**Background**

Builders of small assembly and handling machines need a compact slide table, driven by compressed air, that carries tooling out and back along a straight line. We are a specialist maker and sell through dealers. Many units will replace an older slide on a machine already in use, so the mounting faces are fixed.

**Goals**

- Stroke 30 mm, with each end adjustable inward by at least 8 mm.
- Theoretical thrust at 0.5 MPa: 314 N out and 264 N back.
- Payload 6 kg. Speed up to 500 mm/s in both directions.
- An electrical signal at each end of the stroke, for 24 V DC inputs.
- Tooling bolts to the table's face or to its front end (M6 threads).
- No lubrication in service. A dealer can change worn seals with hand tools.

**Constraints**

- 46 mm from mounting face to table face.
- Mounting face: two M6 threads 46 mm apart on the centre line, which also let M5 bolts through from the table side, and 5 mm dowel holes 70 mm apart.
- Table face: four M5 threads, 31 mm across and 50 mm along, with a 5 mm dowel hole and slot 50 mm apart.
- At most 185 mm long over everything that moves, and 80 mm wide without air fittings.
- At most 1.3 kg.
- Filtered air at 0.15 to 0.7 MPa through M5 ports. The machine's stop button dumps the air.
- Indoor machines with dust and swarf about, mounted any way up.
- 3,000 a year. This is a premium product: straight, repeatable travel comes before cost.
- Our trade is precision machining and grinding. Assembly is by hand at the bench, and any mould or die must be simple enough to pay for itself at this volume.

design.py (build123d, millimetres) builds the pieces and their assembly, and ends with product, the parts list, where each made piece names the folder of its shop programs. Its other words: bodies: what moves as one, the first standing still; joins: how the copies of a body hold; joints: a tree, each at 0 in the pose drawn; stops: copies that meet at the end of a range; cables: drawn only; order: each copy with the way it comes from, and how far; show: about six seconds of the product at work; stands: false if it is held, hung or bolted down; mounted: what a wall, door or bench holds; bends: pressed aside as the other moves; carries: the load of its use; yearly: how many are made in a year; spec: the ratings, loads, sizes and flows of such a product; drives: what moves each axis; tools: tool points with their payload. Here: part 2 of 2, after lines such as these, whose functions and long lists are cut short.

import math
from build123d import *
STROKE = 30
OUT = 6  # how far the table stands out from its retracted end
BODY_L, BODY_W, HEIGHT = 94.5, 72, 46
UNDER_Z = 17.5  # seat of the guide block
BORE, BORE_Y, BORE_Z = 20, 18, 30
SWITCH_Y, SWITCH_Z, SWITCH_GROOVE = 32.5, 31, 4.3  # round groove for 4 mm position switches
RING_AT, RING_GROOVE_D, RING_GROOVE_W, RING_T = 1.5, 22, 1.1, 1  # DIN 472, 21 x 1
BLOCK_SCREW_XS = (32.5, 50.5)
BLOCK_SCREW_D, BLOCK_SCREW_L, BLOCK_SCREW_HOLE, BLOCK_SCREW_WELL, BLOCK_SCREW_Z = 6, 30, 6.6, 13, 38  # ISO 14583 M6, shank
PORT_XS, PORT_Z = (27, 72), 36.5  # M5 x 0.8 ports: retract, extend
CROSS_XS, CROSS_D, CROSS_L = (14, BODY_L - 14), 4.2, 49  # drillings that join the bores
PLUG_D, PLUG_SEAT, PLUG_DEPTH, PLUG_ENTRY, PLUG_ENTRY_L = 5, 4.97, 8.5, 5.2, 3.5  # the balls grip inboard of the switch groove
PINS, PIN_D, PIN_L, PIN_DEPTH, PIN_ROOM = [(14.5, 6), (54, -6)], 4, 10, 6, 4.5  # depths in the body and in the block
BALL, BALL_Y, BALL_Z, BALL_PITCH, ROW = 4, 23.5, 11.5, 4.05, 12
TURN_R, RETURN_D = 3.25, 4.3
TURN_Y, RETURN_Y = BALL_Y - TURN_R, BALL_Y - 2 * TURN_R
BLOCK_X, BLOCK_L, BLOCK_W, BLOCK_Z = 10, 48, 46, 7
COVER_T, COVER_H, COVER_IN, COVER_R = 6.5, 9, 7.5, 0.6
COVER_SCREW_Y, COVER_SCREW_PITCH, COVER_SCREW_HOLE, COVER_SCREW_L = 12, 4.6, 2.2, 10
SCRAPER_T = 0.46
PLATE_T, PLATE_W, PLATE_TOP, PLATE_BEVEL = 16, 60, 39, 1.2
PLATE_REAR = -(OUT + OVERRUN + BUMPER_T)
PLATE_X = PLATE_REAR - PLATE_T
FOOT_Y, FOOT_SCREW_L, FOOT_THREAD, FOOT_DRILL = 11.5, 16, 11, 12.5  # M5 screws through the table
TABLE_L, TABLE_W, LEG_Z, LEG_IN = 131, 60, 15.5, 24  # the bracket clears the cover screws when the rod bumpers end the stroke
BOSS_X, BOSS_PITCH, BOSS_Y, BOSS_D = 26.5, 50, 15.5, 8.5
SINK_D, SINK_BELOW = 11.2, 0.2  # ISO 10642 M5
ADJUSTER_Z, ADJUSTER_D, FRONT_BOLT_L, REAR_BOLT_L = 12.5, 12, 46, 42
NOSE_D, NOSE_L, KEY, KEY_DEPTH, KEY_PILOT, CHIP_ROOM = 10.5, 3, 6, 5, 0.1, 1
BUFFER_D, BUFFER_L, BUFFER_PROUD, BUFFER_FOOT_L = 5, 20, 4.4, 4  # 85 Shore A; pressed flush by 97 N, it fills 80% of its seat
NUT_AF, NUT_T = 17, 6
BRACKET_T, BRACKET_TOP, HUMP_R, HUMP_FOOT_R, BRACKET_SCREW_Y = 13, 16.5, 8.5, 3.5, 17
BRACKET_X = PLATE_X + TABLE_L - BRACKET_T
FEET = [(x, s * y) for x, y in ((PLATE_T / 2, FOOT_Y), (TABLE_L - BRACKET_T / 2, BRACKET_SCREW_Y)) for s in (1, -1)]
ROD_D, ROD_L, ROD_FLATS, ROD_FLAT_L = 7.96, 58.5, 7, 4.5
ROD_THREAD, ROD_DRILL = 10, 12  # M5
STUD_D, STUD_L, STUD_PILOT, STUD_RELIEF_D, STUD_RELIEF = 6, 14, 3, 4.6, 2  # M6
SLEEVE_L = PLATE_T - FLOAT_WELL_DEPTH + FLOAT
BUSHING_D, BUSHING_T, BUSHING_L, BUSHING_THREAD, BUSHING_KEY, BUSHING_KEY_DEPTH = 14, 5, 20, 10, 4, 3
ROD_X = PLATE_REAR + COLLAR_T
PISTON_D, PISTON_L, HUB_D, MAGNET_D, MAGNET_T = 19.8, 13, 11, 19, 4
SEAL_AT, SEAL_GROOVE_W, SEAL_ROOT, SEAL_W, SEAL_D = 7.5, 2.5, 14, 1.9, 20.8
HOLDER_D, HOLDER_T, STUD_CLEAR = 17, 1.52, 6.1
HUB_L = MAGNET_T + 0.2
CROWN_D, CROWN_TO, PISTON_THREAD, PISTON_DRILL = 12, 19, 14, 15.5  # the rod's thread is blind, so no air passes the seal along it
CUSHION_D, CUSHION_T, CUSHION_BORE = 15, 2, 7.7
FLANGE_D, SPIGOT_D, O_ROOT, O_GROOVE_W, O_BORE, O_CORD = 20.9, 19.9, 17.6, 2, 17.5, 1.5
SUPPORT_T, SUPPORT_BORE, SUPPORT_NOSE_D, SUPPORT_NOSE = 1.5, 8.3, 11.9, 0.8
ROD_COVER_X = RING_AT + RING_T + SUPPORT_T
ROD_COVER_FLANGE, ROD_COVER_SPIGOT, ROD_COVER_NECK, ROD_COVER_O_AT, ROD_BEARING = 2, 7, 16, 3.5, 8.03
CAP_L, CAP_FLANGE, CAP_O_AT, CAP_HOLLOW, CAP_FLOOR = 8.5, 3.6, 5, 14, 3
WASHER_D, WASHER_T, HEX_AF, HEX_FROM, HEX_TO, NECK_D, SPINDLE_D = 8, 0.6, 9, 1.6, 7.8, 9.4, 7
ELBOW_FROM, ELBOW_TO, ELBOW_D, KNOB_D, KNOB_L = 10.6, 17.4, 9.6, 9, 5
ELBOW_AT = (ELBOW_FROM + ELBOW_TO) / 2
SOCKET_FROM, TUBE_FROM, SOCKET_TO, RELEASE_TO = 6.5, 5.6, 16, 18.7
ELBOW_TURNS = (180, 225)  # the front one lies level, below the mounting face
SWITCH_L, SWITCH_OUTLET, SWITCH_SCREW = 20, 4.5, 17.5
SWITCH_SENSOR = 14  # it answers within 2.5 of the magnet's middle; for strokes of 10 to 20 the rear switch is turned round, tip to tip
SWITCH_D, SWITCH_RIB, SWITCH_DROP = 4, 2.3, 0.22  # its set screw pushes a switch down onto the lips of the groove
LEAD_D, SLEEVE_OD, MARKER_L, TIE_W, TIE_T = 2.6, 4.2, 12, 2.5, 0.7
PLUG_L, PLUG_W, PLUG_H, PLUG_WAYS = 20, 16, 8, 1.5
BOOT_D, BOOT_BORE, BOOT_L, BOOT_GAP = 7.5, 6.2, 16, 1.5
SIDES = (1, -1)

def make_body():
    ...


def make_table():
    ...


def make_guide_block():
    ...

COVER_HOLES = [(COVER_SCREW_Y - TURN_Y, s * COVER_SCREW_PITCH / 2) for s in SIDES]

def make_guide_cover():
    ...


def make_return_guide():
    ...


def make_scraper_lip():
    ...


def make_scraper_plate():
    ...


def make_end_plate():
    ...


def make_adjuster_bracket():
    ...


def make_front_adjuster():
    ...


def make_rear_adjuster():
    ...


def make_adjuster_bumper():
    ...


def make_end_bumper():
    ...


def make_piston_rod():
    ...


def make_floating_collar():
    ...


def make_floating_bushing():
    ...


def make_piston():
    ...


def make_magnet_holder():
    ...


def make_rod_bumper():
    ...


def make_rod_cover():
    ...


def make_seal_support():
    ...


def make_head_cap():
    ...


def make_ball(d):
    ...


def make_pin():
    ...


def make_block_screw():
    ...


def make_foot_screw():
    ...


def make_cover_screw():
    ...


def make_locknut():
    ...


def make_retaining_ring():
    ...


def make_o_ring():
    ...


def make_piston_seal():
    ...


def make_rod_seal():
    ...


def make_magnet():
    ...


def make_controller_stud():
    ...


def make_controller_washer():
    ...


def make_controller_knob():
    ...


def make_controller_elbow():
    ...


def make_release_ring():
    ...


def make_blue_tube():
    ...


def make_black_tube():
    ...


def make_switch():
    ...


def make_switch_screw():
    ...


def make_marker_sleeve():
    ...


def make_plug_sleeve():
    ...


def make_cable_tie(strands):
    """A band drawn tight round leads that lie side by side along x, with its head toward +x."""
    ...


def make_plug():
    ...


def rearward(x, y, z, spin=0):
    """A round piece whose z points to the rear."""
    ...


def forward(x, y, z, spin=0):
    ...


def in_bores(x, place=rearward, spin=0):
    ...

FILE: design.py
def along(point, direction, toward):
    z = Vector(direction).normalized()
    return Plane(origin=point, x_dir=Vector(toward) - z * z.dot(Vector(toward)), z_dir=z).location


BLOCK_ENDS = ((BLOCK_X, -1), (BLOCK_X + BLOCK_L, 1))
CORNERS = [along((x, s * TURN_Y, BALL_Z), (way, 0, 0), (0, s, 0)) for x, way in BLOCK_ENDS for s in SIDES]
ROW_XS = [BLOCK_X + BLOCK_L / 2 + (k - (ROW - 1) / 2) * BALL_PITCH for k in range(ROW)]
LOADED = [Pos(x, s * BALL_Y, BALL_Z) for s in SIDES for x in ROW_XS]
RETURNING = [Pos(x, s * RETURN_Y, BALL_Z) for s in SIDES for x in ROW_XS]
TURNING = [corner * Rot(0, a, 0) * Pos(0, 0, TURN_R) for corner in CORNERS for a in (40, -40)]
CONTROLLERS = [Pos(x, -BODY_W / 2, PORT_Z) * Rot(90, 0, 0) for x in PORT_XS]
ELBOWS = [place * Pos(0, 0, ELBOW_AT) * Rot(0, 0, a) for place, a in zip(CONTROLLERS, ELBOW_TURNS)]
PISTON_X = ROD_X + ROD_L + HOLDER_T
SWITCH_XS = [PISTON_X + MAGNET_T / 2 + travel - SWITCH_SENSOR for travel in (OUT - STROKE, OUT)]
CAP_X = BODY_L - RING_AT - RING_T
NOSES = [rearward(BLOCK_X - OUT, 0, ADJUSTER_Z), forward(BLOCK_X + BLOCK_L + STROKE - OUT, 0, ADJUSTER_Z)]
MARKERS = [along((24.6, -39, 22), (-0.18, -1, -0.2), (1, 0, 0)), along((46.5, -34.8, 20), (0, -0.75, -0.65), (1, 0, 0))]
LEAD_TIE = along((41.5, -52.5, 9), (-0.8, -0.6, 0), (0.6, -0.8, 0.4))
PAIR_TIE = along((24.3, -71.5, 13), (0.05, -1, -0.35), (0.8, -0.3, 0.6))
PLUG_AT = Pos(100.5, -116, 0) * Rot(0, 0, 23)
BOOT_AT = PLUG_AT * rearward(-BOOT_GAP - BOOT_L, 0, PLUG_H / 2)

if __name__ == "__main__":
    guide_ball, stud, washer, knob = make_ball(BALL), make_controller_stud(), make_controller_washer(), make_controller_knob()
    elbow, release_ring = make_controller_elbow(), make_release_ring()
    cover, return_guide, lip, scraper, cover_screw = make_guide_cover(), make_return_guide(), make_scraper_lip(), make_scraper_plate(), make_cover_screw()
    rod, piston, holder, rod_bumper, piston_seal = make_piston_rod(), make_piston(), make_magnet_holder(), make_rod_bumper(), make_piston_seal()
    rod_cover, support, rod_seal, cap, o_ring, ring = make_rod_cover(), make_seal_support(), make_rod_seal(), make_head_cap(), make_o_ring(), make_retaining_ring()
    collar, bushing, buffer, nut = make_floating_collar(), make_floating_bushing(), make_adjuster_bumper(), make_locknut()
    plug_ball, pin, block_screw, foot_screw = make_ball(PLUG_D), make_pin(), make_block_screw(), make_foot_screw()
    switch, switch_screw, marker, tie = make_switch(), make_switch_screw(), make_marker_sleeve(), make_cable_tie(2)
    assembly = Compound(children=[
        Location((0, 0, 0)) * make_body(),  # Body-1
        *[Pos(x, BODY_W / 2 - PLUG_DEPTH + PLUG_D / 2, PORT_Z) * plug_ball for x in CROSS_XS],  # Passage plug
        *[Pos(x, y, UNDER_Z + PIN_DEPTH - PIN_L) * pin for x, y in PINS],  # Locating pin
        *[place * cap for place in in_bores(CAP_X, forward)],  # Head cap
        *[place * rod_cover for place in in_bores(ROD_COVER_X)],  # Rod cover
        *[place * support for place in in_bores(RING_AT + RING_T)],  # Seal support
        *[place * rod_seal for place in in_bores(ROD_COVER_X + SUPPORT_NOSE)],  # Rod seal
        *[place * o_ring for place in in_bores(ROD_COVER_X + ROD_COVER_O_AT + O_GROOVE_W / 2) + in_bores(CAP_X - CAP_O_AT - O_GROOVE_W / 2)],  # O-ring
        *[place * ring for place in in_bores(RING_AT) + in_bores(CAP_X)],  # Retaining ring
        Location((BLOCK_X, 0, 0)) * make_guide_block(),  # Guide block-1
        *[Pos(x, 0, BLOCK_SCREW_Z) * block_screw for x in BLOCK_SCREW_XS],  # Block screw
        *[place * guide_ball for place in LOADED + RETURNING + TURNING],  # Ball
        *[corner * return_guide for corner in CORNERS],  # Return guide
        *[corner * cover for corner in CORNERS],  # Guide cover
        *[corner * Pos(0, 0, COVER_T + SCRAPER_T) * lip for corner in CORNERS],  # Scraper lip
        *[corner * Pos(0, 0, COVER_T) * scraper for corner in CORNERS],  # Scraper plate
        *[corner * Pos(x, y, COVER_T + SCRAPER_T) * cover_screw for corner in CORNERS for x, y in COVER_HOLES],  # Cover screw
        Location((PLATE_X, 0, 0)) * make_table(),  # Table-1
        Location((PLATE_X, 0, 0)) * make_end_plate(),  # End plate-1
        Location((BRACKET_X, 0, 0)) * make_adjuster_bracket(),  # Adjuster bracket-1
        *[Pos(PLATE_X + x, y, SINK_BELOW) * Rot(180, 0, 0) * foot_screw for x, y in FEET],  # Table screw
        rearward(PLATE_REAR, 0, BORE_Z) * make_end_bumper(),  # End bumper-1
        NOSES[0] * Pos(0, 0, -FRONT_BOLT_L) * make_front_adjuster(),  # Front adjuster-1
        NOSES[1] * Pos(0, 0, -REAR_BOLT_L) * make_rear_adjuster(),  # Rear adjuster-1
        *[place * Pos(0, 0, BUFFER_PROUD - BUFFER_L) * buffer for place in NOSES],  # Adjuster bumper
        forward(PLATE_X, 0, ADJUSTER_Z, 16) * nut,  # Locknut-1
        rearward(PLATE_X + TABLE_L, 0, ADJUSTER_Z, 30) * nut,  # Locknut-2
        *[place * collar for place in in_bores(PLATE_REAR)],  # Floating collar
        *[place * bushing for place in in_bores(PLATE_REAR - SLEEVE_L)],  # Floating bushing
        *[place * rod for place in in_bores(ROD_X, spin=25)],  # Piston rod
        *[place * rod_bumper for place in in_bores(ROD_X + ROD_L - CUSHION_T)],  # Rod bumper
        *[place * holder for place in in_bores(ROD_X + ROD_L)],  # Magnet holder
        *[place * piston for place in in_bores(PISTON_X)],  # Piston
        *[place * piston_seal for place in in_bores(PISTON_X + SEAL_AT + SEAL_GROOVE_W / 2)],  # Piston seal
        rearward(PISTON_X, -BORE_Y, BORE_Z) * make_magnet(),  # Magnet-1
        *[place * Rot(0, 0, 8) * stud for place in CONTROLLERS],  # Controller stud
        *[place * washer for place in CONTROLLERS],  # Controller washer
        *[place * Pos(0, 0, ELBOW_TO) * Rot(0, 0, -30) * knob for place in CONTROLLERS],  # Controller knob
        *[place * elbow for place in ELBOWS],  # Controller elbow
        *[place * Rot(0, 90, 0) * release_ring for place in ELBOWS],  # Release ring
        ELBOWS[0] * make_blue_tube(),  # Blue tube-1
        ELBOWS[1] * make_black_tube(),  # Black tube-1
        *[Pos(x, -SWITCH_Y, SWITCH_Z - SWITCH_DROP) * switch for x in SWITCH_XS],  # Position switch
        *[Pos(x + SWITCH_SCREW, -SWITCH_Y, SWITCH_Z + SWITCH_GROOVE / 2 - 4) * Rot(180, 0, 0) * switch_screw for x in SWITCH_XS],  # Switch screw
        *[place * marker for place in MARKERS],  # Marker sleeve
        PAIR_TIE * tie,  # Cable tie-1
        LEAD_TIE * make_cable_tie(1),  # Lead tie-1
        BOOT_AT * make_plug_sleeve(),  # Plug sleeve-1
        PLUG_AT * make_plug(),  # Plug-1
    ])


def copies(name, count, first=1):
    return [f"{name}-{k}" for k in range(first, first + count)]


def made(folder, material, finish, *threads):
    return {"folder": folder, "material": material, "finish": finish, **({"threads": list(threads)} if threads else {})}


def bought(name, material, finish, grams, *threads, **more):
    return {"bought": name, "material": material, "finish": finish, "grams": grams, **({"threads": list(threads)} if threads else {}), **more}


def thread(male, d, pitch, start, end):
    return {"male": male, "d": d, "pitch": pitch, "from": start, "to": end}


def put(names, way=None, travel=None, **more):
    return {"put": [names] if isinstance(names, str) else names, **({"from": way, "travel": travel} if way else {}), **more}


def on(place, offset=(0, 0, 0)):
    """A cable's point and direction where it runs through a piece."""
    at = place * Pos(*offset)
    return ["body", list(at.position), list(Plane(at).z_dir)]


def via(point, direction):
    return ["body", list(point), list(Vector(direction).normalized())]


ADJUSTERS = ["Front adjuster-1", "Rear adjuster-1"]
FRONT, REAR, UP, DOWN, NEAR, FAR = [-1, 0, 0], [1, 0, 0], [0, 0, 1], [0, 0, -1], [0, -1, 0], [0, 1, 0]
CONTROLLER = "elbow speed controller M5, meter-out, push-lock knob, 100 L/min at 0.5 MPa"
SWITCH = "solid-state position switch, two-wire, 24 V DC 40 mA"
STEEL, GREY, URETHANE = "stainless steel", "#c9c4bc plastic", "#c9b45a plastic"
OUTLETS = [(x + SWITCH_OUTLET, -SWITCH_Y, SWITCH_Z - SWITCH_DROP - SWITCH_RIB) for x in SWITCH_XS]
PLUG_ENTRIES = [[on(BOOT_AT, (0, s * PLUG_WAYS, z)) for z in (0, BOOT_L + BOOT_GAP + 3)] for s in SIDES]

product = {
    "name": "Air slide table, twin 20 mm bores, 30 mm stroke",
    "yearly": 3000,
    "pieces": {
        "Body": made("body", "aluminium 6063-T6", "anodised aluminium"),
        "Table": made("table", "stainless steel 420", STEEL),
        "Guide block": made("guide_block", "stainless steel 420", STEEL),
        "End plate": made("end_plate", "aluminium 7075-T6", "anodised aluminium", thread(False, 12, 1, [0, 0, ADJUSTER_Z], [PLATE_T, 0, ADJUSTER_Z])),
        "Adjuster bracket": made("adjuster_bracket", "aluminium 7075-T6", "anodised aluminium", thread(False, 12, 1, [0, 0, ADJUSTER_Z], [BRACKET_T, 0, ADJUSTER_Z])),
        "Front adjuster": made("front_adjuster", "alloy steel 42CrMo4", "nickel", thread(True, 12, 1, [0, 0, 0], [0, 0, FRONT_BOLT_L - NOSE_L])),
        "Rear adjuster": made("rear_adjuster", "alloy steel 42CrMo4", "nickel", thread(True, 12, 1, [0, 0, 0], [0, 0, REAR_BOLT_L - NOSE_L])),
        "Piston rod": made("piston_rod", "stainless steel 303", STEEL, thread(False, 5, 0.8, [0, 0, 0], [0, 0, ROD_THREAD]), thread(True, 6, 1, [0, 0, ROD_L + STUD_PILOT + STUD_RELIEF], [0, 0, ROD_L + STUD_L])),
        "Piston": made("piston", "aluminium 6061-T6", "aluminium", thread(False, 6, 1, [0, 0, HUB_L], [0, 0, PISTON_THREAD])),
        "Magnet holder": made("magnet_holder", "aluminium 5052-H32", "aluminium"),
        "Rod cover": made("rod_cover", "aluminium 6061-T6", "anodised aluminium"),
        "Seal support": made("seal_support", "brass C360", "nickel"),
        "Floating collar": made("floating_collar", "stainless steel 303", STEEL),
        "Floating bushing": made("floating_bushing", "stainless steel 303", STEEL, thread(True, 5, 0.8, [0, 0, BUSHING_L - BUSHING_THREAD], [0, 0, BUSHING_L])),
        "Head cap": made("head_cap", "PBT-GF30", "dark grey plastic"),
        "Guide cover": made("guide_cover", "acetal (POM)", "black plastic"),
        "Return guide": made("return_guide", "acetal (POM)", "black plastic"),
        "Scraper plate": made("scraper_plate", "stainless steel 304", STEEL),
        "Scraper lip": made("scraper_lip", "rubber NBR", "black rubber"),
        "End bumper": made("end_bumper", "TPU", URETHANE),
        "Rod bumper": made("rod_bumper", "TPU", URETHANE),
        "Adjuster bumper": made("adjuster_bumper", "TPU", URETHANE),
        "Ball": {"bought": f"BALL {BALL}"},
        "Passage plug": {"bought": f"BALL {PLUG_D}"},
        "Locating pin": {"bought": f"ISO2338 {PIN_D}x{PIN_L}"},
        "Table screw": {"bought": f"ISO10642 M5x{FOOT_SCREW_L}"},
        "Cover screw": {"bought": f"ISO7045 M2x{COVER_SCREW_L}"},
        "Switch screw": {"bought": "ISO4026 M2x4"},
        "O-ring": {"bought": f"ORING {O_BORE}x{O_CORD}", "material": "rubber NBR"},
        "Block screw": bought("hexalobular pan head screw ISO 14583 M6 x 30, 8.8, T30", "steel", "zinc steel", 8.5, thread(True, BLOCK_SCREW_D, 1, [0, 0, 0], [0, 0, -BLOCK_SCREW_L])),
        "Locknut": bought("thin hexagon nut M12 x 1, 17 across flats", "steel", "nickel", 6, thread(False, 12, 1, [0, 0, 0], [0, 0, NUT_T])),
        "Retaining ring": bought("internal circlip DIN 472 21 x 1", "spring steel", "blackened steel", 0.9, flexible=True),
        "Piston seal": bought("round-crowned piston seal 20 x 14 x 1.9, NBR", "rubber NBR", "black rubber", 0.4),
        "Rod seal": bought("rod lip seal 8 x 12 x 3, NBR", "rubber NBR", "black rubber", 0.2),
        "Magnet": bought("bonded ring magnet 19 x 11 x 4", "ferrite", "dark grey plastic", 2.7),
        "Controller stud": bought(CONTROLLER, "brass", "nickel", 4.5, thread(True, 5, 0.8, [0, 0, WASHER_T], [0, 0, -3.2])),
        "Controller washer": bought(CONTROLLER, "steel", "blackened steel", 0.2),
        "Controller knob": bought(CONTROLLER, "acetal (POM)", "#b9b0aa plastic", 0.5),
        "Controller elbow": bought(CONTROLLER, "PBT-GF30", GREY, 1.5),
        "Release ring": bought(CONTROLLER, "acetal (POM)", GREY, 0.2),
        "Blue tube": bought("polyurethane air tube 6 x 4", "TPU", "#2a7fd0 plastic", 0.6),
        "Black tube": bought("polyurethane air tube 6 x 4", "TPU", "black plastic", 0.4),
        "Position switch": bought(SWITCH, "PBT-GF30", "dark grey plastic", 1, thread(False, 2, 0.4, [SWITCH_SCREW, 0, -SWITCH_RIB], [SWITCH_SCREW, 0, 1.3])),
        "Marker sleeve": bought("cable marker sleeve 2.7 x 12", "PVC", "#d5d0c8 plastic", 0.1),
        "Cable tie": bought("cable tie 2.5 mm, round two leads", "PA6", "black plastic", 0.1),
        "Lead tie": bought("cable tie 2.5 mm, round one lead", "PA6", "black plastic", 0.1),
        "Plug sleeve": bought("insulating sleeve 6.2 x 16", "PVC", "#d5d0c8 plastic", 0.3),
        "Plug": bought("keyed four-way cable plug, 24 V 3 A", "PA6", "#d8cfbd plastic", 2),
    },
    # Each adjuster can be screwed in by 10 mm and is then locked by its nut; here both are fixed at full stroke
    "bodies": {
        "body": ["Body-1"],
        "table": ["Table-1", "End plate-1", "Adjuster bracket-1", "End bumper-1", "Magnet-1", *ADJUSTERS, *copies("Table screw", 4),
                  *[c for name in ("Adjuster bumper", "Locknut", "Floating collar", "Floating bushing", "Piston rod", "Rod bumper", "Magnet holder", "Piston", "Piston seal") for c in copies(name, 2)]],
    },
    # The block, table and cover screws and the floating bushings are set with removable threadlocker, which is not listed
    "joins": [
        *[[c, "Body-1", "press"] for c in copies("Passage plug", 2) + copies("Locating pin", 2)],  # the plug balls go in with sealant
        *[[f"Piston-{k}", f"Piston rod-{k}", "glue"] for k in (1, 2)],  # threadlocker on the stud
        *[[c, "Body-1", "snap"] for c in copies("Retaining ring", 4)],
        *[[f"Scraper lip-{k}", f"Scraper plate-{k}", "overmould"] for k in range(1, 5)],
        ["End bumper-1", "End plate-1", "snap"],
        *[[c, bolt, "snap"] for c, bolt in zip(copies("Adjuster bumper", 2), ADJUSTERS)],
        *[[f"Rod bumper-{k}", f"Piston rod-{k}", "press"] for k in (1, 2)],
        ["Blue tube-1", "Controller elbow-1", "press"],  # a toothed ring in each elbow grips its tube until released
        ["Black tube-1", "Controller elbow-2", "press"],
    ],
    "joints": [{"name": "slide", "type": "slide", "on": "body", "moves": "table", "at": [BLOCK_X + BLOCK_L / 2, 0, BALL_Z], "axis": FRONT, "range": [-OUT, STROKE - OUT]}],
    "stops": [
        {"joint": "slide", "at": -OUT, "between": ["Front adjuster-1", "Guide block-1"]},
        {"joint": "slide", "at": STROKE - OUT, "between": ["Rear adjuster-1", "Guide block-1"]},
    ],
    "bends": [[c, "Guide block-1"] for c in copies("Adjuster bumper", 2)],
    # Both pistons pulling (528 mm2) at 0.5 and 0.7 MPa; pushing (628 mm2) they give 314 and 440 N.
    # Speed and payload are separate limits, tied by the energy at the stop: the controllers are set for 0.12 J at most, of the 0.21 J
    # that an adjuster's bumper takes. With 0.61 kg of table that is 500 mm/s with 0.35 kg, 300 with 2 kg and 190 with 6 kg.
    "drives": [{"joint": "slide", "by": ["Body-1", "Piston-1"], "rated": 264, "peak": 369, "speed": 500}],
    "tools": [{"on": "Table-1", "at": [PLATE_X + BOSS_X + BOSS_PITCH / 2, 0, 0], "payload_kg": 6}],
    # Air: 0.15 to 0.7 MPa (0.2 to press the adjusters' bumpers home) from the machine's 5/2 valve, which its stop button dumps.
    # 24 V DC, 80 mA, from the machine's controller at the plug: ways 1 and 2 feed the "extended" switch through the
    # front lead, ways 3 and 4 the "retracted" switch through the rear lead, each in series with a 40 mA input.
    "cables": [
        {"d": LEAD_D, "finish": "#cfc8c2 plastic", "through": [
            via(OUTLETS[0], (1.4, 0.1, -1)), on(MARKERS[0]), on(MARKERS[0], (0, 0, MARKER_L)), on(PAIR_TIE, (-LEAD_D / 2, 0, 0)),
            via((25, -80.5, 8), (0.2, -1, -0.45)), via((28, -90, 4.5), (0.5, -1, -0.3)), via((54, -121, 1.4), (1, -0.5, 0)), *PLUG_ENTRIES[1]]},
        {"d": LEAD_D, "finish": "#cfc8c2 plastic", "through": [
            via(OUTLETS[1], (-0.7, 0, -1)), on(MARKERS[1]), on(MARKERS[1], (0, 0, MARKER_L)), on(LEAD_TIE), on(PAIR_TIE, (LEAD_D / 2, 0, 0)),
            via((24.5, -80.5, 11), (0.05, -1, -0.4)), via((27.5, -90, 7.5), (0.5, -1, -0.3)), via((55.5, -118.3, 1.4), (1, -0.5, 0)), *PLUG_ENTRIES[0]]},
    ],
    # Greased for life as it goes together: bores, rods, seals and O-rings with a cylinder grease for nitrile, balls and raceways with lithium grease NLGI 2.
    "order": [
        put("Body-1"),
        put(copies("Passage plug", 2), FAR, 15),
        put(copies("Locating pin", 2), DOWN, 10),
        # Rear of the bores
        *[step for k in (1, 2) for step in (
            {"group": f"cap {k}", "steps": [put(f"Head cap-{k}"), put(f"O-ring-{k + 2}", FRONT, 10)]},
            put(f"@cap {k}", REAR, 20),
            put(f"Retaining ring-{k + 2}", REAR, 10))],
        # Pistons and rod covers
        *[step for k in (1, 2) for step in (
            {"group": f"piston {k}", "steps": [
                put(f"Piston-{k}"), put(f"Piston seal-{k}", REAR, 10), *([put("Magnet-1", FRONT, 10)] if k == 1 else []),
                put(f"Magnet holder-{k}", FRONT, 10), put(f"Piston rod-{k}", FRONT, 20), put(f"Rod bumper-{k}", FRONT, 65)]},
            put(f"@piston {k}", FRONT, 75),
            {"group": f"rod cover {k}", "steps": [put(f"Rod cover-{k}"), put(f"O-ring-{k}", REAR, 25), put(f"Rod seal-{k}", FRONT, 10), put(f"Seal support-{k}", FRONT, 10)]},
            put(f"@rod cover {k}", FRONT, 40),
            put(f"Retaining ring-{k}", FRONT, 20))],
        # Ball guide
        {"group": "guide", "steps": [
            put("Guide block-1"),
            *[put([f"Ball-{2 * ROW + k}", f"Ball-{3 * ROW + k}"], FRONT, 55) for k in range(ROW, 0, -1)],
            *[step for k, way in zip(range(1, 5), (FRONT, FRONT, REAR, REAR)) for step in (
                {"group": f"turn {k}", "steps": [
                    put(f"Guide cover-{k}"), *[put(c, [-v for v in way], 10) for c in (*copies("Ball", 2, 4 * ROW + 2 * k - 1), f"Return guide-{k}")]]},
                put(f"@turn {k}", way, 10),
                {"group": f"scraper {k}", "steps": [put(f"Scraper plate-{k}"), put(f"Scraper lip-{k}", way, 5)]},
                put(f"@scraper {k}", way, 10),
                put(copies("Cover screw", 2, 2 * k - 1), way, 20))],
            # The balls come in size classes 0.002 apart; the class is picked from the gauged spans of block and table, for 0.002 to 0.006 of preload.
            # A plastic loading channel with the table's grooves holds the loaded rows, and the table pushes it off as it goes on, rear end first.
            *[put(c, FAR, 10) for c in copies("Ball", ROW)],
            *[put(c, NEAR, 10) for c in copies("Ball", ROW, ROW + 1)],
            put("Table-1", FRONT, 140),
            put("Adjuster bracket-1", UP, 15),  # bracket and end plate are drawn against their shoulders before the screws are tightened
            put(copies("Table screw", 2, 3), DOWN, 20)]},
        put("@guide", DOWN, 20),
        put(copies("Block screw", 2), UP, 45),
        # End plate and adjusters
        {"group": "end plate", "steps": [put("End plate-1"), put("End bumper-1", REAR, 10), put(copies("Floating collar", 2), REAR, 15)]},
        put("@end plate", UP, 45),
        put(copies("Table screw", 2), DOWN, 20),
        put(copies("Floating bushing", 2), FRONT, 30),
        *[step for k, way in ((1, FRONT), (2, REAR)) for step in (
            {"group": f"adjuster {k}", "steps": [put(ADJUSTERS[k - 1]), put(f"Adjuster bumper-{k}", [-v for v in way], 20)]},
            put(f"@adjuster {k}", way, 40),
            put(f"Locknut-{k}", way, 25))],
        # Switches and air
        *[step for k, way in ((1, FRONT), (2, REAR)) for step in (put(f"Position switch-{k}", way, 50), put(f"Switch screw-{k}", DOWN, 10))],
        *[put([f"Controller stud-{k}", f"Controller washer-{k}", f"Controller knob-{k}", f"Controller elbow-{k}", f"Release ring-{k}"], NEAR, 15) for k in (2, 1)],
        put("Black tube-1", list(Plane(ELBOWS[1]).x_dir), 15),
        put("Blue tube-1", list(Plane(ELBOWS[0]).x_dir), 15),
        put([*copies("Marker sleeve", 2), "Plug sleeve-1", "Plug-1"], in_place="threaded"),
        put(["Cable tie-1", "Lead tie-1"], in_place="tied"),
    ],
    "show": [
        {"move": {"slide": -OUT}, "seconds": 0.5},
        *[{"move": {"slide": end}, "seconds": seconds} for seconds in (1.3, 0.7, 0.5) for end in (STROKE - OUT, -OUT)],
        {"move": {"slide": 0}, "seconds": 0.5},
    ],
    "carries": [{"on": ["Table-1"], "newtons": 59, "way": UP}],
    "spec": {
        "grams": 1130,
        "volts": 24,
        "work": [{"drive": "slide", "by": "fluid", "out": "slide", "travel": STROKE, "newtons": 264, "rated": 314}],
        "loads": [{"in": "Body-1", "bar": 7}, {"joint": "slide", "newtons": 440}],
        "mates": [["Body-1", "M6"], ["Table-1", "M5"], ["End plate-1", "M6"]],
        "flows": [
            {"of": "air", "bar": 7, "in": list((ELBOWS[1] * Pos(RELEASE_TO, 0, 0)).position), "out": [CROSS_XS[1] - 4, BORE_Y, BORE_Z], "bore": 1.4},
            {"of": "air", "bar": 7, "in": list((ELBOWS[0] * Pos(RELEASE_TO, 0, 0)).position), "out": [PORT_XS[0] + 8, BORE_Y, BORE_Z + 7], "bore": 1.4},
        ],
    },
    "stands": False,  # in use it is bolted down by its mounting face, and the machine guards the gap behind the end plate
    "mounted": ["Body-1"],
}
